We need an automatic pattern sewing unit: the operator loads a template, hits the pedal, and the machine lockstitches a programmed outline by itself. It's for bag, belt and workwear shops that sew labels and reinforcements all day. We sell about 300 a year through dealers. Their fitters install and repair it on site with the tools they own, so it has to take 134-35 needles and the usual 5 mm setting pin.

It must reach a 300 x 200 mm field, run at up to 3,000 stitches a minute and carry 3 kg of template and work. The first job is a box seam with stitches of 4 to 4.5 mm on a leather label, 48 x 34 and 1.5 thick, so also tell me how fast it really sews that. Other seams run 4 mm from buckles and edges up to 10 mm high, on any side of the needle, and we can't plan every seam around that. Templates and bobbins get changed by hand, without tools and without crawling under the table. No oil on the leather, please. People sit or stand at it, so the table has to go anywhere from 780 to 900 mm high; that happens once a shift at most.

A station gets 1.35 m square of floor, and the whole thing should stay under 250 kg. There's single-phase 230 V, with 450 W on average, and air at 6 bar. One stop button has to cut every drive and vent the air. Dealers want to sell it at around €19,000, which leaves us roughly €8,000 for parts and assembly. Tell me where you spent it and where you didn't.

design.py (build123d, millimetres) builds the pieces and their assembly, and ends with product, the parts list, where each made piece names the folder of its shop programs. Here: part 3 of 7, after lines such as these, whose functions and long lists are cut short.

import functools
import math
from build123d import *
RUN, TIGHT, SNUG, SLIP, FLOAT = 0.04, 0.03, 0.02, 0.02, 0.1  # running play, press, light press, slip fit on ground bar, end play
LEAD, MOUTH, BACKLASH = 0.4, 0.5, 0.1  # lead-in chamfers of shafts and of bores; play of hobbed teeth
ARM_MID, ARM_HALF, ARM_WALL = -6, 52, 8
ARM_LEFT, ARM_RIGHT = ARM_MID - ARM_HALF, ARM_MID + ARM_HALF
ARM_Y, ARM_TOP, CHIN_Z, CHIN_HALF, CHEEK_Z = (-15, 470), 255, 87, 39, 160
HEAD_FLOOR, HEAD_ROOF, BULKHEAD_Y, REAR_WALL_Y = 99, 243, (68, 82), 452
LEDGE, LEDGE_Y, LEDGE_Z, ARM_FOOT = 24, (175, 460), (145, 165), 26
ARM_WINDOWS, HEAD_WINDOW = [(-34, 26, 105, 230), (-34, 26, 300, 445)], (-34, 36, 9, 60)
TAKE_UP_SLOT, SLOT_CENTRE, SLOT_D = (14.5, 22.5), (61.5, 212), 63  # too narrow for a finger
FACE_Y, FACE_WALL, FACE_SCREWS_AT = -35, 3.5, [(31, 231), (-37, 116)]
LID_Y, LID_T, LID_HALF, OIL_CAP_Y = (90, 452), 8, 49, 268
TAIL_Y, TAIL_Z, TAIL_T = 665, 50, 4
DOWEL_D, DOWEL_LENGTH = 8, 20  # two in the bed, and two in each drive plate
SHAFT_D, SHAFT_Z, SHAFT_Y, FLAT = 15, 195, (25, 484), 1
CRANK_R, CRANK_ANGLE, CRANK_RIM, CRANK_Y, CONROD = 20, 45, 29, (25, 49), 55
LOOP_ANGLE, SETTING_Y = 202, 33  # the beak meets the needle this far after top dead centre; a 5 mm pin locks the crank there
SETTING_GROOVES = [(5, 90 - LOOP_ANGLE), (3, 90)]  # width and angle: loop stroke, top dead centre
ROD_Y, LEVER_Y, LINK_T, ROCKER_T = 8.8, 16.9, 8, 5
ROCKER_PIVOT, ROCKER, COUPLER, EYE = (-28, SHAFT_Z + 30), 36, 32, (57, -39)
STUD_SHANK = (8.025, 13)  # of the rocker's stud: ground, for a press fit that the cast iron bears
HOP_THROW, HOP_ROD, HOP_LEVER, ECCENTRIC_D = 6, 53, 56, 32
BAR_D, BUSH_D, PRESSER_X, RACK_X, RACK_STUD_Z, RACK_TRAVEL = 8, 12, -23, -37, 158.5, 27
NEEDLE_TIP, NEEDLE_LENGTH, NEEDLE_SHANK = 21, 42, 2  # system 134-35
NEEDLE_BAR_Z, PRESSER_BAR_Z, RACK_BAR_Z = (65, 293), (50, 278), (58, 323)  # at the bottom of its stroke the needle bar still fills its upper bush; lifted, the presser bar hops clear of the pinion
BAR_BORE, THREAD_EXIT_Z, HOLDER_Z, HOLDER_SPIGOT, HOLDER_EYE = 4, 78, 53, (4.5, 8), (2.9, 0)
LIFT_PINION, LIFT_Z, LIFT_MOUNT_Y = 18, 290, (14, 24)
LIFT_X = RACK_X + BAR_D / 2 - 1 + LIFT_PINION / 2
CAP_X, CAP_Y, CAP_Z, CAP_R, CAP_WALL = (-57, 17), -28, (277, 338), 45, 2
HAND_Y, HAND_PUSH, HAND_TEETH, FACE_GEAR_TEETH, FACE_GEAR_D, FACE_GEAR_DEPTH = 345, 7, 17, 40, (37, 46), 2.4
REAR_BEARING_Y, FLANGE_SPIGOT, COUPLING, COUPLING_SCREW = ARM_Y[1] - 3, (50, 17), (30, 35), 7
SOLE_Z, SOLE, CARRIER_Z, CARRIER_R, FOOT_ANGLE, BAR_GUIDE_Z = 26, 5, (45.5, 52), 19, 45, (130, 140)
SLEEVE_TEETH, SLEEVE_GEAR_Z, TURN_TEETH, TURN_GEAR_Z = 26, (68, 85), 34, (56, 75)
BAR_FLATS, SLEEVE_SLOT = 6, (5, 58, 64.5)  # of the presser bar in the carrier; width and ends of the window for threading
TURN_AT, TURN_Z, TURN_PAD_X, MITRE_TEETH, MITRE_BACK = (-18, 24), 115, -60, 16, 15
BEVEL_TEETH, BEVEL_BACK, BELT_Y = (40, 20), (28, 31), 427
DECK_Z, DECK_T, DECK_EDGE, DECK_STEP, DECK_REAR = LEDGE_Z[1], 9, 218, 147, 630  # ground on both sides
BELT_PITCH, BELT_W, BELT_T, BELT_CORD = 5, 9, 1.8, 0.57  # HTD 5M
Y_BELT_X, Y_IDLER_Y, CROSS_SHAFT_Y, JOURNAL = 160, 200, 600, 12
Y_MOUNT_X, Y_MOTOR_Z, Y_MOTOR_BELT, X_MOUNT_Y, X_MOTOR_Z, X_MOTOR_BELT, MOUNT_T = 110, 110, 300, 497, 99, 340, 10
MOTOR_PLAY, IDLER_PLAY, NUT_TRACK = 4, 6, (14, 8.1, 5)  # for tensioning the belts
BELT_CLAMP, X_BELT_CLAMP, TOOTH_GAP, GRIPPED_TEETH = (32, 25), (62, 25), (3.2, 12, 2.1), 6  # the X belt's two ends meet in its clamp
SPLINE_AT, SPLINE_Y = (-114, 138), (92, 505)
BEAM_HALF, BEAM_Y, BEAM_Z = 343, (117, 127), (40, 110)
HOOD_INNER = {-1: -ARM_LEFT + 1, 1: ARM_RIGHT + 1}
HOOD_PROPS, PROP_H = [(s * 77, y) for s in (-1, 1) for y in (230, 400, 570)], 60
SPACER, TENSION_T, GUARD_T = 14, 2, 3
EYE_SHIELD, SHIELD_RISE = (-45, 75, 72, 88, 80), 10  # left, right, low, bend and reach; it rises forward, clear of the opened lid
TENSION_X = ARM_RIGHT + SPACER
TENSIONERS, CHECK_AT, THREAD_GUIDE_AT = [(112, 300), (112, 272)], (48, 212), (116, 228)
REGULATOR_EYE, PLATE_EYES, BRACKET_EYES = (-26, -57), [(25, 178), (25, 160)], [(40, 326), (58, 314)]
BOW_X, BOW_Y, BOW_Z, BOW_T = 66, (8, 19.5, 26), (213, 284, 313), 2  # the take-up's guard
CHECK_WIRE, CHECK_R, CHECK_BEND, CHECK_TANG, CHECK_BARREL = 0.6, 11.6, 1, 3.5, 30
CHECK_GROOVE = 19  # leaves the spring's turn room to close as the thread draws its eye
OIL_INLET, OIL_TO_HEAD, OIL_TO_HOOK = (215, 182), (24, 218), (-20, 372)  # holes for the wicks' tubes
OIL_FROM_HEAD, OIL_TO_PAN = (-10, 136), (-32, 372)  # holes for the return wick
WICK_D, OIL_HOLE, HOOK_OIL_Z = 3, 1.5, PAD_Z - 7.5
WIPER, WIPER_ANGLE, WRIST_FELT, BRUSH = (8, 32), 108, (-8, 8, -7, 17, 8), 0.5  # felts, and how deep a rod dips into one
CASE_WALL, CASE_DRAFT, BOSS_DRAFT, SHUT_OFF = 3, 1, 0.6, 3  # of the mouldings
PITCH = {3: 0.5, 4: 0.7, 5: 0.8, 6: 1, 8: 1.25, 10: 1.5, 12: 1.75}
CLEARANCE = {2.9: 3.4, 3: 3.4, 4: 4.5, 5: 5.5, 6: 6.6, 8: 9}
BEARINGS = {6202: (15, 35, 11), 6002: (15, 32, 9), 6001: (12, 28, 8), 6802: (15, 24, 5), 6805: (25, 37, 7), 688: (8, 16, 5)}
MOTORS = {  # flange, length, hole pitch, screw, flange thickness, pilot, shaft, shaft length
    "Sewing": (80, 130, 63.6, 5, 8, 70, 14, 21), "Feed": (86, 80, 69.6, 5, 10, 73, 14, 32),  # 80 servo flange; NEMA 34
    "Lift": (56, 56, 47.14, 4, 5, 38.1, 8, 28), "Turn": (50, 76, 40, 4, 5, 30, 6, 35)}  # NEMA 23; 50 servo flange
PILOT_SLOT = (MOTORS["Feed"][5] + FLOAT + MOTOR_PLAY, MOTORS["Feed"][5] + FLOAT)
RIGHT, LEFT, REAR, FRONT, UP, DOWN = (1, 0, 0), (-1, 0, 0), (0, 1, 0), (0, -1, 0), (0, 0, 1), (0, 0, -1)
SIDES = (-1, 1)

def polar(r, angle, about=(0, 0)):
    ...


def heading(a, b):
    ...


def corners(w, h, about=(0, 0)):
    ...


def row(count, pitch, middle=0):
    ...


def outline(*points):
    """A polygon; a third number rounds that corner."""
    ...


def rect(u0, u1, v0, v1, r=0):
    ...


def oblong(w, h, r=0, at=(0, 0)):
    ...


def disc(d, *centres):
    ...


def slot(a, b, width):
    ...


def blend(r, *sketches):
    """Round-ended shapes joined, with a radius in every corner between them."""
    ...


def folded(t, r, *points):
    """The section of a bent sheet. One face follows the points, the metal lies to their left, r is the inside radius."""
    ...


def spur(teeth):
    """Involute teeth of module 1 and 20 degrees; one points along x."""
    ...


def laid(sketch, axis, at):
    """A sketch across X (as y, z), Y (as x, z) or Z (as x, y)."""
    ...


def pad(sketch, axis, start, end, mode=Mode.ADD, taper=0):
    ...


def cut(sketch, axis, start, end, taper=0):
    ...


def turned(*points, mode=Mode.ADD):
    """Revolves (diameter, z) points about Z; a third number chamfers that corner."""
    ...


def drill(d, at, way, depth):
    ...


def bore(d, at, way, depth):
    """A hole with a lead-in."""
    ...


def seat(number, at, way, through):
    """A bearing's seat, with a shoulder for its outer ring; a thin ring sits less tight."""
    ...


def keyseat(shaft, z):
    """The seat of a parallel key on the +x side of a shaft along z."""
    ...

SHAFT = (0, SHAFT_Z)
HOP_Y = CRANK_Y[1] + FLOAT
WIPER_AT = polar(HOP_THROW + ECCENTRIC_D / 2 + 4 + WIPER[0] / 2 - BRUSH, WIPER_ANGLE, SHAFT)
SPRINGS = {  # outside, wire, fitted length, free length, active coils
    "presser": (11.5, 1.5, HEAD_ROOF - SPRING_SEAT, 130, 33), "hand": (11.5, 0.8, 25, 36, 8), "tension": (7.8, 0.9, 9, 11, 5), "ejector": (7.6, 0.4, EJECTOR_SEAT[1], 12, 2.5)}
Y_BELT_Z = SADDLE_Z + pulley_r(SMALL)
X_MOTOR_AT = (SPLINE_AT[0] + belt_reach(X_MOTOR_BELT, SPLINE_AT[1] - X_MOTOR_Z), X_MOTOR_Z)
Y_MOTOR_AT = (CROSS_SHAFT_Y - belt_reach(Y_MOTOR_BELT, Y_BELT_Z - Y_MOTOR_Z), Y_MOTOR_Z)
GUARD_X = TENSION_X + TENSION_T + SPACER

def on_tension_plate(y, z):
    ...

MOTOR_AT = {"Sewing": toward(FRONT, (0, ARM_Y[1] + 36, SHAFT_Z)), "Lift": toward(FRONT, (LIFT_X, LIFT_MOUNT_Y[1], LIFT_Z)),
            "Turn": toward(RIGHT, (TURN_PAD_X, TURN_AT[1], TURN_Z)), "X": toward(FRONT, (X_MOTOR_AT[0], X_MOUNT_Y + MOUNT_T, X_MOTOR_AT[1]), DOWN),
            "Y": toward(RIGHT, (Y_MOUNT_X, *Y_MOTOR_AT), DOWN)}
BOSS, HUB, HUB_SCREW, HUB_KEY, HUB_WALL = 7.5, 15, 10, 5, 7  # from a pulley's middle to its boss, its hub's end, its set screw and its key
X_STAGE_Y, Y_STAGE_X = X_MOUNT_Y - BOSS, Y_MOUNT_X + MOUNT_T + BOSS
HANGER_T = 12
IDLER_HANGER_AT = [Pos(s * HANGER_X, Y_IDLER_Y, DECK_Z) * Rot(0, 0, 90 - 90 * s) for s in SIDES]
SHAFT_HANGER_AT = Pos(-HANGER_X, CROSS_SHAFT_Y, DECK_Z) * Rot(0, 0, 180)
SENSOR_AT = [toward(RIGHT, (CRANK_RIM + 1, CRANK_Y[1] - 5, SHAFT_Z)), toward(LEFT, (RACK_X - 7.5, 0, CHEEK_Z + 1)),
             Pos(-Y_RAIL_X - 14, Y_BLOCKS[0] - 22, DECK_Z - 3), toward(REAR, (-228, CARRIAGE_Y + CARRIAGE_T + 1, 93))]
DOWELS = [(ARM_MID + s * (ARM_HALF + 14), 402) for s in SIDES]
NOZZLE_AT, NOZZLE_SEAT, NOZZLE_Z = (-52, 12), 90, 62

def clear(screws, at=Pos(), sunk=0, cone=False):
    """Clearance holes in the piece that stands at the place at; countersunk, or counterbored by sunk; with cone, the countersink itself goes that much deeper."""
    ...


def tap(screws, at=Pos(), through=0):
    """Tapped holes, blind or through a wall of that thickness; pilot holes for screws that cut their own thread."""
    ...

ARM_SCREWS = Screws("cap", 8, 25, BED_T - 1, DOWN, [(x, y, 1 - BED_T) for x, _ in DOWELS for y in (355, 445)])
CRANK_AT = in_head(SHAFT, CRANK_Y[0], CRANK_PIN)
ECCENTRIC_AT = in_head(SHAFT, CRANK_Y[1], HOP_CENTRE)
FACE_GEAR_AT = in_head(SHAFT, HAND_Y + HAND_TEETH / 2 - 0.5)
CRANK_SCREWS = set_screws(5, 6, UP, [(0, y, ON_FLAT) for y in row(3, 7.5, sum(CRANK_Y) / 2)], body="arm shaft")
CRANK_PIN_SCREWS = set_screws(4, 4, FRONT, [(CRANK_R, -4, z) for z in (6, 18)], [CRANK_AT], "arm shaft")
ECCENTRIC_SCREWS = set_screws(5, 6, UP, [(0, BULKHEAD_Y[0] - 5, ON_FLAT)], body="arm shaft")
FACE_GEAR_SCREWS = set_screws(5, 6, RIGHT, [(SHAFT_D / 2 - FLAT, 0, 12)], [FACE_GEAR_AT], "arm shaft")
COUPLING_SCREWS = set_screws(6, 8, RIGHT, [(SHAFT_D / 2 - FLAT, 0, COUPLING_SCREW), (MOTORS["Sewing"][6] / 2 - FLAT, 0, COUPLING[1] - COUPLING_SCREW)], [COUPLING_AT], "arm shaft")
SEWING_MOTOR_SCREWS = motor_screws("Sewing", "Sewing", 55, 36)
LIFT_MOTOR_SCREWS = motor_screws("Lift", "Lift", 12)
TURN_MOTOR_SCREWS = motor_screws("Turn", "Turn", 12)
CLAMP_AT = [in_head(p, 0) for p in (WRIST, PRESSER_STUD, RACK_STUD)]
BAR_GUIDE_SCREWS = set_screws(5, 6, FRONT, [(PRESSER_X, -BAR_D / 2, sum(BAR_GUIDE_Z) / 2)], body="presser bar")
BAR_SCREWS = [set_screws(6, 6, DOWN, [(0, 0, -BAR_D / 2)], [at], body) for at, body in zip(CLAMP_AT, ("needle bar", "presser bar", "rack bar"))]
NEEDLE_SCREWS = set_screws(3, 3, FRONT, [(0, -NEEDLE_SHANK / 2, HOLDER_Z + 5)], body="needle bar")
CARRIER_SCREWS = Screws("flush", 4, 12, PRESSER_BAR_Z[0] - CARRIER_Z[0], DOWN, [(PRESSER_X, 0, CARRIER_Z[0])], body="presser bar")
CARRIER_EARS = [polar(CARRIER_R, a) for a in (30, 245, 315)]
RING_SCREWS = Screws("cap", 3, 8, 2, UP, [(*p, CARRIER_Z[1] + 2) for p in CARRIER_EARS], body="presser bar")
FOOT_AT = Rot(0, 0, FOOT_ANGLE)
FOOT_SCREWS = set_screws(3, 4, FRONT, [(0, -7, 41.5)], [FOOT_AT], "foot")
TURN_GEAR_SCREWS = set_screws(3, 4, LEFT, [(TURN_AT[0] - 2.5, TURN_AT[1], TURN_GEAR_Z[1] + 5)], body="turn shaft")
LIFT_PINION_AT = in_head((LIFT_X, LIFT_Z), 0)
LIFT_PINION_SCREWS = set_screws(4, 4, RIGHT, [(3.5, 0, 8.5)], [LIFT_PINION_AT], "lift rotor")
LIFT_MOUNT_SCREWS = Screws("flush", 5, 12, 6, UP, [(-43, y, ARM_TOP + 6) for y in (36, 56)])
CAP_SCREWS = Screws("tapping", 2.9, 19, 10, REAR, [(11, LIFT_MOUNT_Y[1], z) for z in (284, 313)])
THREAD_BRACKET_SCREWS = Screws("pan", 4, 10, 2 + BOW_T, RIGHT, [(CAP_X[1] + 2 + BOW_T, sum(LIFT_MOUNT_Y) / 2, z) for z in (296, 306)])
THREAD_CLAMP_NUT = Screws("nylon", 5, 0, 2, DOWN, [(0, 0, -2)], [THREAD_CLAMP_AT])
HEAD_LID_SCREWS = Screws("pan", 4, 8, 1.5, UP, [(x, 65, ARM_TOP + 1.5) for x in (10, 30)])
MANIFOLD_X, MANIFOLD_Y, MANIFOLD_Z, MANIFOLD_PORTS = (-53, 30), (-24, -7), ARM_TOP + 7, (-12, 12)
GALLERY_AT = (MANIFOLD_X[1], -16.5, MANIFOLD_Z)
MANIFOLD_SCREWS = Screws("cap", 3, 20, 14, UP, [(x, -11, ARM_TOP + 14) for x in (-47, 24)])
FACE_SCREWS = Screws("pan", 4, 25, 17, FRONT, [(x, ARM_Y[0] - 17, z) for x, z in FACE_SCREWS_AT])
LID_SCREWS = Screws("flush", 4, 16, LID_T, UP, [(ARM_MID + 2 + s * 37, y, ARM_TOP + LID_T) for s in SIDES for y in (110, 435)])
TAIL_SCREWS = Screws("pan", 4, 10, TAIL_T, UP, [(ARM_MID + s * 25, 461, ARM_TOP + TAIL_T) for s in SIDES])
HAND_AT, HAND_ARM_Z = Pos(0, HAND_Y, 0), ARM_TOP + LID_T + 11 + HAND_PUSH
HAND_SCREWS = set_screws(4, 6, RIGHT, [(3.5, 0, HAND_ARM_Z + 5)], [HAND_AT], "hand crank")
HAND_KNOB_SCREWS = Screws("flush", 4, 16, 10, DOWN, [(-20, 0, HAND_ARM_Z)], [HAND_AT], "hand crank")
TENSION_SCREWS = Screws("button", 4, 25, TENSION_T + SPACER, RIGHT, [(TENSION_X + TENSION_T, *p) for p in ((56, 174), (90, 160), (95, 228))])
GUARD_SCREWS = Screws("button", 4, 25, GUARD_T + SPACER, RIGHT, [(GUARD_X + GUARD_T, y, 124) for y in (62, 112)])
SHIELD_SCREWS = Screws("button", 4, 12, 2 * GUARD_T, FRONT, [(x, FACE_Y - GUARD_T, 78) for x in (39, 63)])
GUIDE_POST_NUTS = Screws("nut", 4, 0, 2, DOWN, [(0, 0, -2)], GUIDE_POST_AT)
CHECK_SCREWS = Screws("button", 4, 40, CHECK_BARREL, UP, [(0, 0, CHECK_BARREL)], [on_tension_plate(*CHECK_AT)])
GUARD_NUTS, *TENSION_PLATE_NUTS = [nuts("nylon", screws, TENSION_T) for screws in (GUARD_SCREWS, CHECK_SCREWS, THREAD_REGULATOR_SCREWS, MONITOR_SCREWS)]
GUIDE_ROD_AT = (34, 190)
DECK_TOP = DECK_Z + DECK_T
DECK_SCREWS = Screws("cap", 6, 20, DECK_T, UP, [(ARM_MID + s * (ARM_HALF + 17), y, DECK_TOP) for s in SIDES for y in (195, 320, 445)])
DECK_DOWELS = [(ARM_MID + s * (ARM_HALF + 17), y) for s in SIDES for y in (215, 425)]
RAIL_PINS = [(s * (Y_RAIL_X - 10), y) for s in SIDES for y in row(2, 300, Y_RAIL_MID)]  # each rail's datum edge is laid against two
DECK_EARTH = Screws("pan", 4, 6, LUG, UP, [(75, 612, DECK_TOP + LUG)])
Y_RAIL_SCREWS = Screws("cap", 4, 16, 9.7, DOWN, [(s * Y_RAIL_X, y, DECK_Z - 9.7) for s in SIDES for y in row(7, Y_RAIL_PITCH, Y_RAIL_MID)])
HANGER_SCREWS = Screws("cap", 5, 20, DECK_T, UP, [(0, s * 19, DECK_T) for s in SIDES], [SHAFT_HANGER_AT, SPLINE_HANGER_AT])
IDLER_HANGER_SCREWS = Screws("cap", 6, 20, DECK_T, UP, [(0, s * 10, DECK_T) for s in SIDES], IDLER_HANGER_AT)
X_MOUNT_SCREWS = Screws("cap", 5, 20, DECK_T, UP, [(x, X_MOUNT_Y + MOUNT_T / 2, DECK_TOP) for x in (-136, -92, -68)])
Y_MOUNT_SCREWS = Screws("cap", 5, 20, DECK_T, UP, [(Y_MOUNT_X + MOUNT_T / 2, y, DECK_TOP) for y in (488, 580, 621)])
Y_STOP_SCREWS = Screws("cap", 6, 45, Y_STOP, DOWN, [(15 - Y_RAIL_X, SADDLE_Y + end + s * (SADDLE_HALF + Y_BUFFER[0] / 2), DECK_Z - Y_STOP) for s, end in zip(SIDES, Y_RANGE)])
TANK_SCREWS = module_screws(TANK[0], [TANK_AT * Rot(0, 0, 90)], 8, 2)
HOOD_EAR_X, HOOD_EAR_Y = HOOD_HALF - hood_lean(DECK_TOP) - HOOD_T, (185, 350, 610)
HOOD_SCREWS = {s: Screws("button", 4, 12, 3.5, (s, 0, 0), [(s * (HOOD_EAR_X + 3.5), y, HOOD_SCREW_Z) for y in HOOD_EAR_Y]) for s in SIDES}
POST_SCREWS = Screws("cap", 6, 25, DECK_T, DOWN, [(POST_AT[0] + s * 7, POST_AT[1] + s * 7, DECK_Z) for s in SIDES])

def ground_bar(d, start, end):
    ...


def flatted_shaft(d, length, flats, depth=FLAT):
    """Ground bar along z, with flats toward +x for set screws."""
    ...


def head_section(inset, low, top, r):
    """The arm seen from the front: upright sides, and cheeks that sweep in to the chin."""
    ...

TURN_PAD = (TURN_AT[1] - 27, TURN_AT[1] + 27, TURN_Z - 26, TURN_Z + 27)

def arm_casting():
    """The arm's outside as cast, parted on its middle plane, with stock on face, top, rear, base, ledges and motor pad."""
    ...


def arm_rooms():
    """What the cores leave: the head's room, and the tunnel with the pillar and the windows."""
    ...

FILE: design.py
def make_arm():
    with BuildPart() as arm:
        add(arm_casting())
        add(arm_rooms(), mode=Mode.SUBTRACT)
        pad(rect(*ARM_Y, 0, ARM_TOP), "X", -100, 100, Mode.INTERSECT)
        for s in SIDES:
            cut(rect(*sorted((ARM_MID + s * (ARM_HALF + 0.5), s * 100)), LEDGE_Y[0] - 5, LEDGE_Y[1] + 5), "Z", LEDGE_Z[1], LEDGE_Z[1] + 10)
        cut(rect(*TURN_PAD), "X", TURN_PAD_X - 5, TURN_PAD_X)
        cut(disc(MOTORS["Turn"][5], (TURN_AT[1], TURN_Z)), "X", TURN_PAD_X, -36)
        cut(rect(*HEAD_WINDOW, 7), "Z", HEAD_ROOF - 6, ARM_TOP)
        cut(slot(SLOT_CENTRE, (SLOT_CENTRE[0], ARM_TOP + 5), SLOT_D), "Y", *TAKE_UP_SLOT)
        seat(6202, (0, BULKHEAD_Y[0], SHAFT_Z), REAR, BULKHEAD_Y[1] - BULKHEAD_Y[0])
        bore(FLANGE_SPIGOT[0], (0, ARM_Y[1], SHAFT_Z), FRONT, ARM_Y[1] - REAR_WALL_Y)  # the hook belt goes in through it
        cut(disc(8, ROCKER_PIVOT, WIPER_AT), "Y", *BULKHEAD_Y)
        for x in (0, PRESSER_X, RACK_X):
            bore(BUSH_D, (x, 0, ARM_TOP), DOWN, 20)
            bore(BUSH_D, (x, 0, CHIN_Z), UP, 60)
        bore(10, (*TURN_AT, CHIN_Z), UP, HEAD_FLOOR - CHIN_Z)
        cut(disc(3, (28, 2), (28, -3)), "Z", HEAD_ROOF - 2, ARM_TOP)
        cut(slot(NOZZLE_AT, (TURN_PAD_X - 10, NOZZLE_AT[1]), 12), "Z", CHIN_Z - 1, NOZZLE_SEAT)
        cut(disc(5, NOZZLE_AT), "Z", CHIN_Z, HEAD_FLOOR + 2)
        for d, at in ((8, (SENSOR_AT[0].position.Y, SHAFT_Z)), (5.1, (SETTING_Y, SHAFT_Z)), (9, OIL_INLET)):
            cut(disc(d, at), "X", 30, ARM_RIGHT)
        cut(disc(5.5, OIL_TO_HEAD, OIL_FROM_HEAD), "Y", *BULKHEAD_Y)
        cut(disc(8, (0, CHEEK_Z + 1)), "X", ARM_LEFT, -45)
        cut(disc(DOWEL_D, *DOWELS), "Z", 0, 14)
        cut(disc(DOWEL_D, *DECK_DOWELS), "Z", LEDGE_Z[0] - 3, LEDGE_Z[1])
        for screws in (ARM_SCREWS, SEWING_MOTOR_SCREWS, TAIL_SCREWS, HEAD_LID_SCREWS, DECK_SCREWS):
            tap(screws)
        for screws, wall in ((FACE_SCREWS, 8), (TURN_MOTOR_SCREWS, 11), (LIFT_MOUNT_SCREWS, 13), (MANIFOLD_SCREWS, 8), (LID_SCREWS, 15), (TENSION_SCREWS, 10)):
            tap(screws, through=wall)
    return arm.part


def face_section(inset, y):
    return laid(head_section(inset, CHIN_Z + 1 + inset, ARM_TOP - inset, 14 - inset), "Y", y)


def face_cover_form(stock):
    """The cover's outside, with a broad bevel round its front."""
    with BuildPart() as form:
        loft([face_section(-stock / 12, ARM_Y[0] + stock), face_section(1, ARM_Y[0] - 12), face_section(3, FACE_Y + 3), face_section(7, FACE_Y)], ruled=True)
    return form.part


def face_cover_casting(stock):
    rim, wall = ARM_Y[0], FACE_WALL
    with BuildPart() as cover:
        add(face_cover_form(stock))
        loft([face_section(wall - stock / 12, rim + stock), face_section(wall + 1, rim - 12), face_section(wall + 4, FACE_Y + wall)], ruled=True, mode=Mode.SUBTRACT)
        for p in FACE_SCREWS_AT:
            loft([laid(disc(16, p), "Y", FACE_Y + wall - 1), laid(disc(14.25 - stock / 10, p), "Y", rim + stock)])
    return cover.part


def make_face_cover():
    with BuildPart() as cover:
        add(face_cover_casting(0))
        clear(FACE_SCREWS, sunk=4)
        cut(disc(12, (-14, 118), (16, 118)), "Y", FACE_Y, FACE_Y + 0.6)  # spots for a lamp's screws
    return cover.part


def make_arm_cover():
    with BuildPart() as cover:
        pad(rect(ARM_MID - LID_HALF, ARM_MID + LID_HALF, *LID_Y, 8), "Z", ARM_TOP, ARM_TOP + LID_T)
        chamfer(cover.edges().group_by(Axis.Z)[-1], 3)
        cut(disc(18, (0, HAND_Y), (ARM_MID, OIL_CAP_Y - 60), (ARM_MID, OIL_CAP_Y)), "Z", ARM_TOP, ARM_TOP + LID_T)
        cut(disc(6, GUIDE_ROD_AT), "Z", ARM_TOP, ARM_TOP + LID_T)
        clear(LID_SCREWS)
    return cover.part


def make_head_lid():
    left, right, front, rear = HEAD_WINDOW[0] - 0.5, HEAD_WINDOW[1] + 3, HEAD_WINDOW[2] - 2, HEAD_WINDOW[3] + 11
    near, far = LEVER_Y - 1.4, LEVER_Y + LINK_T + 1.1
    with BuildPart() as lid:
        pad(outline((left, far, 1), (-9, far, 1), (-9, front, 2), (right, front, 2), (right, near, 1), (-1, near, 1), (-1, far, 1), (right, far, 1), (right, rear, 3), (left, rear, 3)), "Z", ARM_TOP, ARM_TOP + 1.5)
        clear(HEAD_LID_SCREWS)
    return lid.part


def make_cover_cap():
    with BuildPart() as cap:
        turned((0, -6), (18 + 2 * TIGHT, -6, LEAD), (18 + 2 * TIGHT, 0), (50, 0), (50, 6, 2), (0, 6))
    return cap.part


def make_motor_cover():
    with BuildPart() as cover:
        pad(folded(TAIL_T, 32, (TAIL_Y, TAIL_Z), (TAIL_Y, ARM_TOP + TAIL_T), (LID_Y[1] + 1, ARM_TOP + TAIL_T)), "X", ARM_LEFT, ARM_RIGHT)
        clear(TAIL_SCREWS)
    return cover.part

def make_motor_flange():
    """Its spigot centres the motor in the arm, and carries the arm shaft's rear bearing."""
    size, pilot, face, (spigot, reach) = MOTORS["Sewing"][0], MOTORS["Sewing"][5], MOTOR_AT["Sewing"].position.Y, FLANGE_SPIGOT
    with BuildPart() as flange:
        pad(oblong(size, size, 6, SHAFT), "Y", ARM_Y[1], face)
        pad(disc(spigot - SLIP, SHAFT), "Y", ARM_Y[1] - reach, ARM_Y[1])
        cut(disc(42, SHAFT), "Y", REAR_BEARING_Y, face)
        bore(pilot, (0, face, SHAFT_Z), FRONT, 3)
        seat(6202, (0, REAR_BEARING_Y, SHAFT_Z), FRONT, reach)
        cut(disc(7, *[(0, p.position.Y) for p in COUPLING_SCREWS.places]), "Z", SHAFT_Z, SHAFT_Z + size)  # for the key
        clear(SEWING_MOTOR_SCREWS)
    return flange.part


# ---------------------------------------------------------------- arm shaft, needle and take-up

def make_arm_shaft():
    spans = [(SHAFT_Y[0], BULKHEAD_Y[0] - 1), (HAND_Y + 12, HAND_Y + 28), (BELT_Y - 18, BELT_Y + 20), (ARM_Y[1] + 2, SHAFT_Y[1])]
    return flatted_shaft(SHAFT_D, SHAFT_Y[1] - SHAFT_Y[0], [(a - SHAFT_Y[0], b - SHAFT_Y[0]) for a, b in spans])


def make_needle_crank():
    length = CRANK_Y[1] - CRANK_Y[0]
    with BuildPart() as crank:
        pad(disc(2 * CRANK_RIM), "Z", 0, length)
        for s in SIDES:  # corner radii
            cut(outline((40, s * 8), (12, s * 8, 3.5), (3, s * 17, 3.5), (9, s * 40), (40, s * 40)), "Z", 0, length)
        for width, angle in SETTING_GROOVES:
            cut(Rot(0, 0, angle) * rect(CRANK_RIM - width + 1, CRANK_RIM + 1, -width / 2, width / 2), "Z", 0, length)
        bore(SHAFT_D + SLIP, (0, 0, length), DOWN, length)
        cut(disc(8, (CRANK_R, 0)), "Z", 0, length)
        cut(disc(6.5, (-17, 12)), "Z", 0, length)
        tap(CRANK_SCREWS, CRANK_AT)
        tap(CRANK_PIN_SCREWS, CRANK_AT)
    return crank.part


def make_crank_pin():
    length = CRANK_Y[1] - ROD_Y - 1
    with BuildPart() as pin:
        turned((0, -2), (12, -2, LEAD), (12, 0), (8 - SLIP / 2, 0), (8 - SLIP / 2, length, LEAD), (0, length))
    return pin.part


def link(length, t, eyes, web, oiled=SIDES):
    """A flat link along x; eyes gives the outside and the bore of each end, and each plain bearing has an oil hole."""
    with BuildPart() as bar:
        pad(blend(4, slot((0, 0), (length, 0), web), disc(eyes[0][0]), disc(eyes[1][0], (length, 0))), "Z", 0, t)
        for s, x, (outside, inside) in zip(SIDES, (0, length), eyes):
            bore(inside, (x, 0, t), DOWN, t)
            if s in oiled:
                drill(OIL_HOLE, (x, 0, t / 2), (s, 0, 0), outside / 2)
    return bar.part


def make_connecting_rod():
    return link(CONROD, LINK_T, [(17, 12 - TIGHT), (12, 6)], 7, [1])


def make_rocker():
    return link(ROCKER, ROCKER_T, [(12, 6), (11, 6)], 6)


def make_hop_rod():
    return link(HOP_ROD, LINK_T, [(ECCENTRIC_D + 8, ECCENTRIC_D), (12, 6)], 8)


def make_take_up_lever():
    elbow, eye = (COUPLER, 0), (EYE[0], -EYE[1])
    with BuildPart() as lever:
        pad(blend(4, slot((0, 0), elbow, 7), slot(elbow, eye, 4), disc(17), disc(12, elbow), disc(7, eye)), "Z", 0, LINK_T)
        cut(rect(COUPLER - 5, 70, 10, 50), "Z", 3, LINK_T)
        for d, centre in ((12 - TIGHT, (0, 0)), (5, elbow), (2.5, eye)):
            cut(disc(d, centre), "Z", 0, LINK_T)
    return lever.part


def make_rocker_pin():
    step = ROCKER_T + 2 * FLOAT
    with BuildPart() as pin:
        turned((0, -1.5), (9, -1.5, LEAD), (9, 0), (6 - RUN, 0), (6 - RUN, step), (5 + TIGHT, step), (5 + TIGHT, step + 7, LEAD), (0, step + 7))
    return pin.part


def clip_end(at):
    """The end of a 6 mm journal, with the groove of a DIN 6799 clip, size 5."""
    return (6 - RUN, at), (5, at), (5, at + 0.75), (6 - RUN, at + 0.75), (6 - RUN, at + 2.2, LEAD), (0, at + 2.2)


STUD_REACH = BULKHEAD_Y[0] - LEVER_Y


def rocker_stud_blank():
    d, length = STUD_SHANK
    with BuildPart() as stud:
        turned((0, -length), (d, -length, LEAD), (d, 0), (12, 0), (12, STUD_REACH), (6 - RUN, STUD_REACH), *clip_end(STUD_REACH + ROCKER_T + 2 * FLOAT))
    return stud.part


def make_rocker_stud():
    """Hollow: a wick runs through it to the rocker's bearing, and its end wets the take-up's links."""
    with BuildPart() as stud:
        add(rocker_stud_blank())
        cut(disc(4), "Z", -STUD_SHANK[1], 25)
        cut(disc(3.5), "Z", 25, STUD_REACH + 10)
        drill(OIL_HOLE, (0, 0, STUD_REACH + ROCKER_T / 2), LEFT, 3)
    return stud.part


def bar_clamp(shoulder, end):
    with BuildPart() as clamp:
        turned((0, -11), (13, -11, LEAD), (13, shoulder), (6 - RUN, shoulder), *end)
        cut(disc(BAR_D + SLIP), "X", -7, 7)
        tap(BAR_SCREWS[0], CLAMP_AT[0], 20)
    return clamp.part


def make_cross_head():
    return bar_clamp(ROD_Y - FLOAT, [(6 - RUN, ROD_Y + LINK_T - 0.5, LEAD), (0, ROD_Y + LINK_T - 0.5)])


HOP_LEVER_Y, HOP_LEVER_T = 18.5, 6


def make_bar_clamp():
    return bar_clamp(HOP_LEVER_Y - FLOAT, clip_end(HOP_LEVER_Y + HOP_LEVER_T + FLOAT))


def make_needle_bar():
    """Hollow: the thread comes down inside it, clear of the turning foot, and leaves by the cross hole."""
    with BuildPart() as bar:
        ground_bar(BAR_D, *NEEDLE_BAR_Z)
        bore(BAR_BORE, (0, 0, NEEDLE_BAR_Z[1]), DOWN, NEEDLE_BAR_Z[1] - NEEDLE_BAR_Z[0])
        drill(HOLDER_SPIGOT[0], (0, 0, NEEDLE_BAR_Z[0]), UP, HOLDER_SPIGOT[1] + 1)
        drill(3, (0, 0, THREAD_EXIT_Z), FRONT, BAR_D)
    return bar.part


def needle_holder_blank():
    low, top, d, spigot = HOLDER_Z, NEEDLE_BAR_Z[0], BAR_D - 0.1, HOLDER_SPIGOT[0] + SNUG
    with BuildPart() as holder:
        turned((0, low), (d, low), (d, low + 8), (4.4, low + 8), (4.4, top - 1.5), (d, top - 1.5), (d, top), (spigot, top), (spigot, top + HOLDER_SPIGOT[1], LEAD), (0, top + HOLDER_SPIGOT[1]))
    return holder.part


def make_needle_holder():
    with BuildPart() as holder:
        add(needle_holder_blank())
        cut(disc(NEEDLE_SHANK + 0.05), "Z", HOLDER_Z, NEEDLE_TIP + NEEDLE_LENGTH)  # seat of needle system 134-35
        cut(disc(1.2, HOLDER_EYE), "Z", HOLDER_Z, HOLDER_Z + 8)  # the last thread eye
        tap(NEEDLE_SCREWS, through=21)
    return holder.part


def make_eccentric():
    length, cheek = BULKHEAD_Y[0] - CRANK_Y[1], LINK_T + 2 * FLOAT
    with BuildPart() as eccentric:
        pad(disc(ECCENTRIC_D - RUN, (HOP_THROW, 0)), "Z", 0, cheek)
        pad(disc(ECCENTRIC_D + 8, (HOP_THROW, 0)), "Z", cheek, cheek + 2)
        pad(disc(26), "Z", cheek, length - 1)
        pad(disc(21), "Z", cheek, length)
        cut(disc(SHAFT_D + SLIP), "Z", 0, length)
        tap(ECCENTRIC_SCREWS, ECCENTRIC_AT)
    return eccentric.part


def make_hop_lever():
    """The floor of its notch only lifts the presser bar; the spring sets the foot on the work."""
    at = PRESSER_X - RACK_X
    with BuildPart() as lever:
        pad(slot((0, 0), (HOP_LEVER, 0), 12), "Z", 0, HOP_LEVER_T)
        pad(outline((0, 0), (0, 6), (at - 11, 6, 4), (at - 5, 9, 4), (at + 7, 9, 4), (at + 14, 6, 4), (at + 18, 6), (at + 18, 0)), "Z", 0, HOP_LEVER_T)
        cut(disc(6, (0, 0), (HOP_LEVER, 0)), "Z", 0, HOP_LEVER_T)
        cut(rect(at - 4, at + 6.5, -12, 3 - RUN / 2, 2.6), "Z", 0, HOP_LEVER_T)
    return lever.part


def make_hop_pin():
    shoulder = HOP_Y - FLOAT - HOP_LEVER_Y
    with BuildPart() as pin:
        turned((0, 0), (6 + TIGHT, 0, LEAD), (6 + TIGHT, HOP_LEVER_T), (10, HOP_LEVER_T), (10, shoulder), (6 - RUN, shoulder), (6 - RUN, shoulder + 9, LEAD), (0, shoulder + 9))
    return pin.part


def face_gear_blank():
    inside, outside = FACE_GEAR_D
    with BuildPart() as blank:
        turned((SHAFT_D + SLIP, 3), (inside, 3), (inside, 0), (outside, 0), (outside, 6), (30, 6), (30, 18, LEAD), (SHAFT_D + SLIP, 18))
    return blank.part


def make_face_gear():
    half = (FACE_GEAR_DEPTH + 0.1) * math.tan(math.radians(30))
    gap = laid(outline((-half, -0.1), (half, -0.1), (0, FACE_GEAR_DEPTH)), "X", FACE_GEAR_D[0] / 2 - 0.1)
    with BuildPart() as gear:
        add(face_gear_blank())
        for k in range(FACE_GEAR_TEETH):
            extrude(Rot(0, 0, 360 * k / FACE_GEAR_TEETH) * gap, amount=6, mode=Mode.SUBTRACT)
        tap(FACE_GEAR_SCREWS, FACE_GEAR_AT)
    return gear.part


HAND_GEAR_Z = SHAFT_Z + FACE_GEAR_D[1] / 2 + 2


def make_hand_pinion():
    top = HAND_ARM_Z + 10
    with BuildPart() as pinion:
        turned((0, HAND_GEAR_Z), (8 - RUN, HAND_GEAR_Z), (8 - RUN, top, LEAD), (0, top))
        pad(spur(HAND_TEETH), "Z", HAND_GEAR_Z, HAND_GEAR_Z + 8)
        cut(rect(-5, 5, -5, -3.5), "Z", HAND_ARM_Z, top)
    return pinion.part


def make_hand_bush():
    low, lid = HAND_GEAR_Z + 8, ARM_TOP + LID_T
    with BuildPart() as bush:
        turned((8, low), (17, low, 1), (17, ARM_TOP - 1), (18 + 2 * TIGHT, ARM_TOP), (18 + 2 * TIGHT, lid), (30, lid), (30, lid + 11, 2), (13, lid + 11), (13, lid - 7), (8, lid - 7))
    return bush.part


def make_hand_crank():
    with BuildPart() as crank:
        pad(blend(5, disc(22), slot((0, 0), (-20, 0), 14)), "Z", HAND_ARM_Z, HAND_ARM_Z + 10)
        cut(disc(8), "Z", HAND_ARM_Z, HAND_ARM_Z + 10)
        tap(HAND_SCREWS, HAND_AT)
        clear(HAND_KNOB_SCREWS, HAND_AT)
    return crank.part


HAND_KNOB_AT = HAND_AT * Pos(-20, 0, HAND_ARM_Z + 10)


def make_hand_knob():
    with BuildPart() as knob:
        turned((0, 0), (8, 0), (8, 10), (14, 13), (14, 36, 1.5), (0, 36))
        tap(HAND_KNOB_SCREWS, HAND_KNOB_AT)
    return knob.part


# ---------------------------------------------------------------- foot

def make_presser_bar():
    with BuildPart() as bar:
        ground_bar(BAR_D, *PRESSER_BAR_Z)
        for s in SIDES:
            cut(oblong(BAR_D, 2, 0, (0, s * (BAR_FLATS / 2 + 1))), "Z", PRESSER_BAR_Z[0], CARRIER_Z[1] + 0.5)
        tap(CARRIER_SCREWS, Pos(PRESSER_X, 0, 0))
    return bar.part


def make_bar_guide():
    """Its fork runs on the rack bar and keeps the presser bar from turning."""
    with BuildPart() as guide:
        pad(outline((RACK_X - 3, -6), (PRESSER_X - 5, -6, 2.5), (PRESSER_X - 5, -10, 1), (PRESSER_X + 6, -10, 1), (PRESSER_X + 6, 6, 4), (RACK_X - 3, 6)), "Z", *BAR_GUIDE_Z)
        cut(slot((RACK_X + 1, 0), (RACK_X - 10, 0), BAR_D + RUN), "Z", *BAR_GUIDE_Z)
        cut(disc(BAR_D + SLIP, (PRESSER_X, 0)), "Z", *BAR_GUIDE_Z)
        tap(BAR_GUIDE_SCREWS)
    return guide.part


def spring(name):
    outside, wire, fitted, *_ = SPRINGS[name]
    with BuildPart() as coils:
        pad(disc(outside) - disc(outside - 2 * wire), "Z", 0, fitted)
    return coils.part


def make_presser_spring():
    return spring("presser")


def make_hand_spring():
    return spring("hand")


def make_tension_spring():
    return spring("tension")


def make_ejector_spring():
    return spring("ejector")


RACK_GAPS = [LIFT_Z + k * math.pi for k in range(-2, 11)]


def make_rack_bar():
    line, flank = BAR_D / 2 - 1, math.tan(math.radians(20))
    width = lambda x: math.pi / 4 + BACKLASH / 2 + (x - line) * flank
    with BuildPart() as bar:
        ground_bar(BAR_D, *RACK_BAR_Z)
        for z in RACK_GAPS:
            cut(outline(*[(x, z + s * width(x)) for x, s in ((line - 1.25, -1), (line + 1.1, -1), (line + 1.1, 1), (line - 1.25, 1))]), "Y", -BAR_D, BAR_D)
    return bar.part


def make_lift_pinion():
    with BuildPart() as pinion:
        pad(spur(LIFT_PINION), "Z", -4, 4)
        pad(disc(15), "Z", 4, 13)
        cut(disc(MOTORS["Lift"][6] + SLIP), "Z", -4, 13)
        tap(LIFT_PINION_SCREWS, LIFT_PINION_AT * Rot(0, 0, 90))
    return pinion.part


def make_lift_mount():
    with BuildPart() as mount:
        pad(outline((-54, ARM_TOP), (-16, ARM_TOP), (4, ARM_TOP + 6), (CAP_X[1], CAP_Z[0]), (CAP_X[1], 320, 4), (-54, 320, 5)), "Y", *LIFT_MOUNT_Y)
        pad(rect(-54, -35, ARM_TOP, ARM_TOP + 6), "Y", LIFT_MOUNT_Y[1], 64)
        cut(disc(MOTORS["Lift"][5], (LIFT_X, LIFT_Z)), "Y", *LIFT_MOUNT_Y)  # NEMA 23 pilot
        tap(LIFT_MOTOR_SCREWS, through=10)
        tap(THREAD_BRACKET_SCREWS)
        clear(LIFT_MOUNT_SCREWS)
        clear(CAP_SCREWS)
    return mount.part


def lift_cap_form():
    (left, right), (low, top), rim = CAP_X, CAP_Z, LIFT_MOUNT_Y[0]
    rise = (rim - CAP_Y) * math.tan(math.radians(SHUT_OFF))
    with BuildPart() as form:
        pad(outline((left, low), (right, low), (right, top, 6), (left, top, CAP_R)), "Y", rim, CAP_Y, taper=CASE_DRAFT)
        chamfer([e for e in form.edges().group_by(Axis.Y)[0] if e.center().Z > low + 1], 2)
        cut(outline((rim, low), (CAP_Y, low + rise), (CAP_Y, low)), "X", left, right)  # the open side leans, as cavity and core shut on it
    return form.part


def make_lift_cap():
    (left, right), (low, top), t = CAP_X, CAP_Z, CAP_WALL
    with BuildPart() as cap:
        add(lift_cap_form())
        with BuildPart(mode=Mode.SUBTRACT) as room:
            pad(outline((left + t, low - t), (right - t, low - t), (right - t, top - t, 4), (left + t, top - t, CAP_R - t)), "Y", LIFT_MOUNT_Y[0], CAP_Y + 2.5, taper=CASE_DRAFT)
            fillet([e for e in room.edges().group_by(Axis.Y)[0] if e.center().Z > low], t / 2)
        for x, _, z in [p.position for p in CAP_SCREWS.places]:
            pad(disc(6, (x, z)) + rect(x, right - 1.2, z - 3, z + 3), "Y", CAP_Y + t, LIFT_MOUNT_Y[0], taper=BOSS_DRAFT)
        tap(CAP_SCREWS)
        cut(disc(5.1), "Z", top - 2 * t, top)  # for the eyelet over the needle bar
    return cap.part


def make_thread_bracket():
    with BuildPart() as bracket:
        pad(outline((LIFT_MOUNT_Y[0], 286, 2), (34, 286, 3), (34, 262, 3), (72, 262, 3), (72, 322, 6), (50, CAP_Z[1], 6), (LIFT_MOUNT_Y[0], CAP_Z[1], 3)), "X", CAP_X[1], CAP_X[1] + 2)
        cut(disc(3.5, *BRACKET_EYES), "X", CAP_X[1], CAP_X[1] + 2)
        clear(THREAD_CLAMP_NUT)
        clear(THREAD_BRACKET_SCREWS)
    return bracket.part


def make_take_up_guard():
    (front, edge, rear), (low, roof, top), leg = BOW_Y, BOW_Z, CAP_X[1] + 2
    with BuildPart() as bow:
        pad(folded(BOW_T, BOW_T, (leg, top), (leg, roof), (BOW_X - 18, roof), (BOW_X, roof - 18), (BOW_X, low)), "Y", front, rear)
        cut(Pos(BOW_X - 18, roof) * Rot(0, 0, -45) * rect(9, 90, -60, 10), "Y", edge, rear)  # it passes before the tension plate
        clear(THREAD_BRACKET_SCREWS)
    return bow.part


def make_wrist_felt():
    """Two layers wipe the needle bar, and the connecting rod's small end dips into them at every stitch."""
    with BuildPart() as felt:
        pad(rect(*WRIST_FELT[:4], 2), "Z", 0, WRIST_FELT[4])
        cut(disc(BAR_D), "Z", 0, WRIST_FELT[4])
    return felt.part


MANIFOLD_BORES = [*[((x, MANIFOLD_Y[0], MANIFOLD_Z), REAR, 5, 5.6, 10) for x in MANIFOLD_PORTS], (GALLERY_AT, LEFT, 5, 7.6, MANIFOLD_X[1] - MANIFOLD_PORTS[0])]


def make_air_manifold():
    """Two M5 ports on a gallery that a screw plugs."""
    with BuildPart() as block:
        pad(rect(*MANIFOLD_Y, ARM_TOP, ARM_TOP + 14), "X", *MANIFOLD_X)
        for at, way, d, tapped, drilled in MANIFOLD_BORES:
            drill(d, at, way, tapped)
            drill(d - PITCH[d], at, way, drilled)
        clear(MANIFOLD_SCREWS)
    return block.part


def carrier_outline(*more):
    return blend(2.5, disc(31), *[slot((0, 0), p, 7) for p in CARRIER_EARS], *more)


def make_foot_carrier():
    with BuildPart() as carrier:
        pad(carrier_outline(slot((0, 0), (PRESSER_X, 0), 11.5)), "Z", *CARRIER_Z)
        seat(6802, (0, 0, CARRIER_Z[1]), DOWN, 7)
        cut(slot((PRESSER_X - 10, 0), (PRESSER_X + 3, 0), BAR_FLATS + SLIP), "Z", PRESSER_BAR_Z[0], CARRIER_Z[1])  # keys it to the presser bar
        tap(RING_SCREWS, through=7)
        clear(CARRIER_SCREWS)
    return carrier.part


def make_carrier_ring():
    with BuildPart() as ring:
        pad(carrier_outline(), "Z", CARRIER_Z[1], CARRIER_Z[1] + 2)
        cut(disc(21), "Z", CARRIER_Z[1], CARRIER_Z[1] + 2)
        clear(RING_SCREWS)
    return ring.part


SLEEVE_AT, COLLAR_Z = Rot(0, 0, heading((0, 0), TURN_AT)), (38, 45)
TURN_GEAR_AT = Pos(*TURN_AT, 0) * Rot(0, 0, heading(TURN_AT, (0, 0)) + 180 / TURN_TEETH)


def make_foot_sleeve():
    (low, high), journal = SLEEVE_GEAR_Z, BEARINGS[6802][0]
    with BuildPart() as sleeve:
        turned((0, COLLAR_Z[0]), (journal, COLLAR_Z[0], LEAD), (journal, CARRIER_Z[1]), (17.5, CARRIER_Z[1]), (17.5, low), (0, low))
        pad(spur(SLEEVE_TEETH), "Z", low, high)
        cut(disc(10.5), "Z", COLLAR_Z[0], high)
        cut(slot((0, SLEEVE_SLOT[1]), (0, SLEEVE_SLOT[2]), SLEEVE_SLOT[0]), "Y", -journal, 0)  # for threading, and for the key of the needle's screw
        cut(SLEEVE_AT.inverse() * FOOT_AT * rect(-6, 6, -9, -7), "Z", *COLLAR_Z)
    return sleeve.part


def make_sewing_foot():
    (low, high), toe = COLLAR_Z, SOLE / 2
    with BuildPart() as foot:
        turned((0, low), (22, low), (22, high), (17.5, high), (17.5, high + 2), (0, high + 2))
        cut(disc(BEARINGS[6802][0] + SLIP), "Z", low, high + 2)
        pad(outline((-toe, SOLE_Z), (toe, SOLE_Z), (toe, SOLE_Z + 3), (10.7, SOLE_Z + 5.5, 4), (10.7, low), (7.7, low), (7.7, SOLE_Z + 8, 2), (toe, SOLE_Z + 6.5), (-toe, SOLE_Z + 6.5)), "Y", -toe, toe)
        cut(disc(2.5), "Z", SOLE_Z, low)
        tap(FOOT_SCREWS, FOOT_AT)
    return foot.part


def make_turn_gear():
    with BuildPart() as gear:
        pad(spur(TURN_TEETH), "Z", *TURN_GEAR_Z)
        pad(disc(14), "Z", TURN_GEAR_Z[1], CHIN_Z - 2 - FLOAT)
        cut(disc(6 + SLIP), "Z", TURN_GEAR_Z[0], CHIN_Z)
        tap(TURN_GEAR_SCREWS, TURN_GEAR_AT)
    return gear.part


TURN_SHAFT = TURN_Z - 6 - TURN_GEAR_Z[0]


def make_turn_shaft():
    with BuildPart() as shaft:
        add(flatted_shaft(6, TURN_SHAFT, [(TURN_SHAFT - 9, TURN_SHAFT)], 0.5))
        cut(rect(-3, 3, -3, -2.5), "Z", 20, 28)
    return shaft.part


def make_nozzle_post():
    with BuildPart() as post:
        turned((0, 45), (7, 45, LEAD), (7, NOZZLE_SEAT - 4), (10, NOZZLE_SEAT - 4), (10, NOZZLE_SEAT), (3.8, NOZZLE_SEAT), (3.8, NOZZLE_SEAT + 2), (5, NOZZLE_SEAT + 2), (5, HEAD_FLOOR, LEAD), (0, HEAD_FLOOR))
        cut(disc(4, (0, NOZZLE_Z)), "X", -4, 4)
    return post.part


# ---------------------------------------------------------------- thread path

def make_tension_plate():
    span = (TENSION_X, TENSION_X + TENSION_T)
    with BuildPart() as plate:
        pad(outline((20, 146, 6), (42, 116, 4), (146, 116, 4), (146, 320, 6), (32, 320, 6), (32, 290, 4), (20, 280, 4)), "X", *span)
        cut(slot((42, 168), (42, 182), 9), "X", *span)
        cut(disc(3.5, *PLATE_EYES), "X", *span)
        cut(disc(8.2, *TENSIONERS), "X", *span)
        for _, y, z in [place.position for place in TENSION_SCREWS.places]:
            cut(slot((y, z), (y, z + 10), CLEARANCE[4]), "X", *span)
        cut(disc(6.5, (SETTING_Y, SHAFT_Z)), "X", *span)
        for screws in (GUIDE_POST_NUTS, GUARD_NUTS, *TENSION_PLATE_NUTS):
            clear(screws)
    return plate.part


def make_finger_guard():
    outer, front, low, knee_at, brow = GUARD_X + GUARD_T, FACE_Y, 72, (-18, 86), (50, 136)
    slope, bend = polar(1, heading(knee_at, brow)), 2 * GUARD_T + 1
    with BuildPart() as guard:
        pad(outline((front + bend, low), (4, low, 6), (54, 113, 6), (126, 113, 3), (126, brow[1], 3), brow, knee_at, (front + bend, knee_at[1])), "X", GUARD_X, outer)
        pad(folded(GUARD_T, GUARD_T, (29, front), (outer, front), (outer, front + bend)), "Z", low, knee_at[1])
        roof = Plane(origin=(outer, *polar(8, heading(knee_at, brow), knee_at)), x_dir=LEFT, z_dir=(0, *slope))
        extrude(roof * folded(GUARD_T, GUARD_T, (16, bend + 1), (0, bend + 1), (0, -1)), amount=math.dist(knee_at, brow) - 12)
        for screws in (GUARD_SCREWS, SHIELD_SCREWS):
            clear(screws)
    return guard.part


def make_eye_shield():
    """A clear visor between the needle and the operator's eyes."""
    left, right, low, bend, reach = EYE_SHIELD
    with BuildPart() as shield:
        pad(folded(GUARD_T, GUARD_T, (FACE_Y, low), (FACE_Y, bend), polar(reach, 180 - SHIELD_RISE, (FACE_Y, bend))), "X", left, right)
        ends = shield.faces().sort_by(Axis.Y)[0].edges() + shield.faces().sort_by(Axis.Z)[0].edges()
        fillet([e for e in ends if e.length < GUARD_T + 1], 8)
        clear(SHIELD_SCREWS)
    return shield.part


def tension_base(thread):
    with BuildPart() as base:
        turned((thread, 0), (26, 0), (26, 5, 1), (thread, 5))
    return base.part


def make_tension_base():
    return tension_base(4)


def make_tension_seat():
    """It is also the nut of a tension magnet."""
    return tension_base(8)


def make_tension_disc():
    with BuildPart() as plate:
        turned((4.2, 0), (18, 0), (24, 1.2), (24, 2), (4.2, 2))
    return plate.part


def make_check_barrel():
    with BuildPart() as barrel:
        turned((0, 0), (28, 0), (28, 4), (CHECK_GROOVE, 4), (CHECK_GROOVE, 6), (25, 6), (25, 15, 2), (15, 15), (15, CHECK_BARREL, 1), (0, CHECK_BARREL))
        drill(1, (5, 0, 5), RIGHT, 9.5)  # takes the check spring's tang
        clear(CHECK_SCREWS, on_tension_plate(*CHECK_AT))
    return barrel.part


CHECK_START = math.sqrt(CHECK_R ** 2 - 2 * CHECK_R * CHECK_BEND) - CHECK_TANG
CHECK_BENDS = [(CHECK_TANG, 90 + math.degrees(math.asin(CHECK_BEND / (CHECK_R - CHECK_BEND))), CHECK_BEND), (0, 280, CHECK_R), (0, -90, CHECK_BEND), (12, 180, 2), (1, 70, 2)]  # straight, angle, radius


def make_check_spring():
    """A tang, a turn in the barrel's groove, and an arm with the thread's eye."""
    with BuildPart() as wire:
        with BuildLine() as path:
            here, way = (CHECK_START, 0), 0
            for straight, angle, r in CHECK_BENDS:
                here = Line(here, polar(straight, way, tuple(here))) @ 1 if straight else here
                here, way = JernArc(here, polar(1, way), r, angle) @ 1, way + angle
        sweep(laid(disc(CHECK_WIRE), "X", CHECK_START), path.line)
    return wire.part


def make_thread_regulator():
    x, y = REGULATOR_EYE
    with BuildPart() as slide:
        pad(outline((-7, 16, 3), (-7, -14, 2), (x - 5, -14, 3), (x - 5, y - 5, 4), (x + 5, y - 5, 4), (x + 5, -24, 2), (7, -24, 3), (7, 16, 3)), "Z", 0, 2)
        cut(slot((0, -10), (0, 10), CLEARANCE[4]), "Z", 0, 2)
        cut(disc(3.5, REGULATOR_EYE), "Z", 0, 2)
    return slide.part


def make_guide_rod():
    with BuildPart() as rod:
        turned((0, -8), (6 + TIGHT, -8, LEAD), (6 + TIGHT, 0), (7, 0), (7, 66, 1), (0, 66))
        cut(disc(2.5, (0, 44), (0, 58)), "Y", -4, 4)
    return rod.part


# ---------------------------------------------------------------- feed

def deck(side, front):
    """A drive plate; front is its outline from the outer edge to the arm."""
    inner = HOOD_INNER[side]
    ears = [p for y in HOOD_EAR_Y[::-1] for p in ((DECK_EDGE, y + 12), (HOOD_EAR_X, y + 8), (HOOD_EAR_X, y - 8), (DECK_EDGE, y - 12))]
    with BuildPart() as plate:
        pad(outline(*[(side * p[0], *p[1:]) for p in [(inner, DECK_REAR, 5), (DECK_EDGE, DECK_REAR, 5), *ears, *front]]), "Z", DECK_Z, DECK_TOP)
        cut(oblong(60, 130, 12, (side * 128, 385)), "Z", DECK_Z, DECK_TOP)
        for x, y, _ in [place.position for place in IDLER_HANGER_SCREWS.places]:
            cut(slot((x, y - IDLER_PLAY / 2), (x, y + IDLER_PLAY / 2), 7.2), "Z", DECK_Z, DECK_TOP)
        for d, places in ((4, HOOD_PROPS), (DOWEL_D, DECK_DOWELS), (5, RAIL_PINS)):
            cut(disc(d, *places), "Z", DECK_Z, DECK_TOP)
        for screws in (DECK_SCREWS, HANGER_SCREWS, X_MOUNT_SCREWS, Y_MOUNT_SCREWS, POST_SCREWS):
            clear(screws)
        tap(Y_RAIL_SCREWS, through=DECK_T)
        tap(HOOD_SCREWS[side])
    return plate.part


def make_left_deck():
    with BuildPart() as plate:
        add(deck(-1, [(DECK_EDGE, DECK_STEP, 5), (142, DECK_STEP, 10), (142, 84, 5), (HOOD_INNER[-1], 84, 5)]))
        cut(rect(SPLINE_AT[0] - 28, SPLINE_AT[0] + 28, X_STAGE_Y - 10, X_MOUNT_Y, 3), "Z", DECK_Z, DECK_TOP)
        tap(Y_STOP_SCREWS, through=DECK_T)
        cut(disc(12, (SPLINE_AT[0] + 35, BEAM_Y[1] - 5)), "Z", DECK_Z, DECK_TOP)  # for the key
        cut(disc(8, (SENSOR_AT[2].position.X, SENSOR_AT[2].position.Y)), "Z", DECK_Z, DECK_TOP)
    return plate.part


def make_right_deck():
    with BuildPart() as plate:
        add(deck(1, [(DECK_EDGE - 6, 173), (HOOD_INNER[1], 173, 5)]))
        cut(rect(Y_MOUNT_X + MOUNT_T, Y_STAGE_X + 10, CROSS_SHAFT_Y - 32, DECK_REAR + 5, 3), "Z", DECK_Z, DECK_TOP)
        tap(TANK_SCREWS, through=DECK_T)
        tap(DECK_EARTH, through=DECK_T)
    return plate.part

def motor_slots(at, axis, motor_side, belt_side):
    """A NEMA 34 face that slides toward the driven shaft; the nuts run in tracks."""
    _, _, pitch, screw, *_ = MOTORS["Feed"]
    for width, (u, v) in [(PILOT_SLOT[1], at), *[(CLEARANCE[screw], p) for p in corners(pitch, pitch, at)]]:
        cut(slot((u - MOTOR_PLAY / 2, v), (u + MOTOR_PLAY / 2, v), width), axis, motor_side, belt_side)
    for p in corners(pitch, pitch, at):
        cut(oblong(*NUT_TRACK[:2], 2.5, p), axis, belt_side, belt_side + math.copysign(NUT_TRACK[2], motor_side - belt_side))


def make_x_motor_mount():
    (x, z), span = X_MOTOR_AT, (X_MOUNT_Y, X_MOUNT_Y + MOUNT_T)
    with BuildPart() as mount:
        pad(outline((-143, DECK_Z), (-143, 116, 8), (x - 45, z - 45, 8), (x + 45, z - 45, 6), (x + 45, z + 45, 6), (-60, z + 45, 7), (-60, DECK_Z)), "Y", *span)
        motor_slots(X_MOTOR_AT, "Y", *span[::-1])
        seat(6001, (SPLINE_AT[0], X_MOUNT_Y, SPLINE_AT[1]), REAR, MOUNT_T)
        tap(X_MOUNT_SCREWS)
    return mount.part


def make_y_motor_mount():
    (y, z), span = Y_MOTOR_AT, (Y_MOUNT_X, Y_MOUNT_X + MOUNT_T)
    with BuildPart() as mount:
        pad(outline((y - 55, DECK_Z), (y - 55, z - 45, 8), (y + 45, z - 45, 8), (628, 122, 8), (628, DECK_Z)), "X", *span)
        motor_slots(Y_MOTOR_AT, "X", *span)
        seat(6001, (span[1], CROSS_SHAFT_Y, Y_BELT_Z), LEFT, MOUNT_T)
        tap(Y_MOUNT_SCREWS)
    return mount.part


def bearing_hanger(drop):
    with BuildPart() as hanger:
        pad(outline((-25, 0), (-25, -drop - 19, 12), (25, -drop - 19, 12), (25, 0)), "X", -HANGER_T / 2, HANGER_T / 2)
        seat(6001, (HANGER_T / 2, 0, -drop), LEFT, HANGER_T)
        tap(HANGER_SCREWS, SHAFT_HANGER_AT)
    return hanger.part


def make_shaft_hanger():
    return bearing_hanger(DECK_Z - Y_BELT_Z)


def make_spline_hanger():
    return bearing_hanger(DECK_Z - SPLINE_AT[1])


def make_idler_hanger():
    drop = DECK_Z - Y_BELT_Z
    with BuildPart() as hanger:
        pad(oblong(HANGER_T, 35), "Z", -drop - 9, 0)
        cut(disc(6, (0, -drop)), "X", -HANGER_T / 2, HANGER_T / 2)
        tap(IDLER_HANGER_SCREWS, IDLER_HANGER_AT[0])
    return hanger.part


CROSS_SHAFT_KEYS = [Y_BELT_X + HUB + x for x in (-Y_BELT_X - HUB_KEY, Y_STAGE_X + HUB_KEY, Y_BELT_X + HUB_KEY)]


def make_cross_shaft():
    with BuildPart() as shaft:
        ground_bar(JOURNAL, 0, 2 * (Y_BELT_X + HUB))
        for z in CROSS_SHAFT_KEYS:
            keyseat(JOURNAL, z)
    return shaft.part


TOOTH_ROW, X_TOOTH_ROW = row(GRIPPED_TEETH, BELT_PITCH), row(2 * GRIPPED_TEETH, BELT_PITCH)
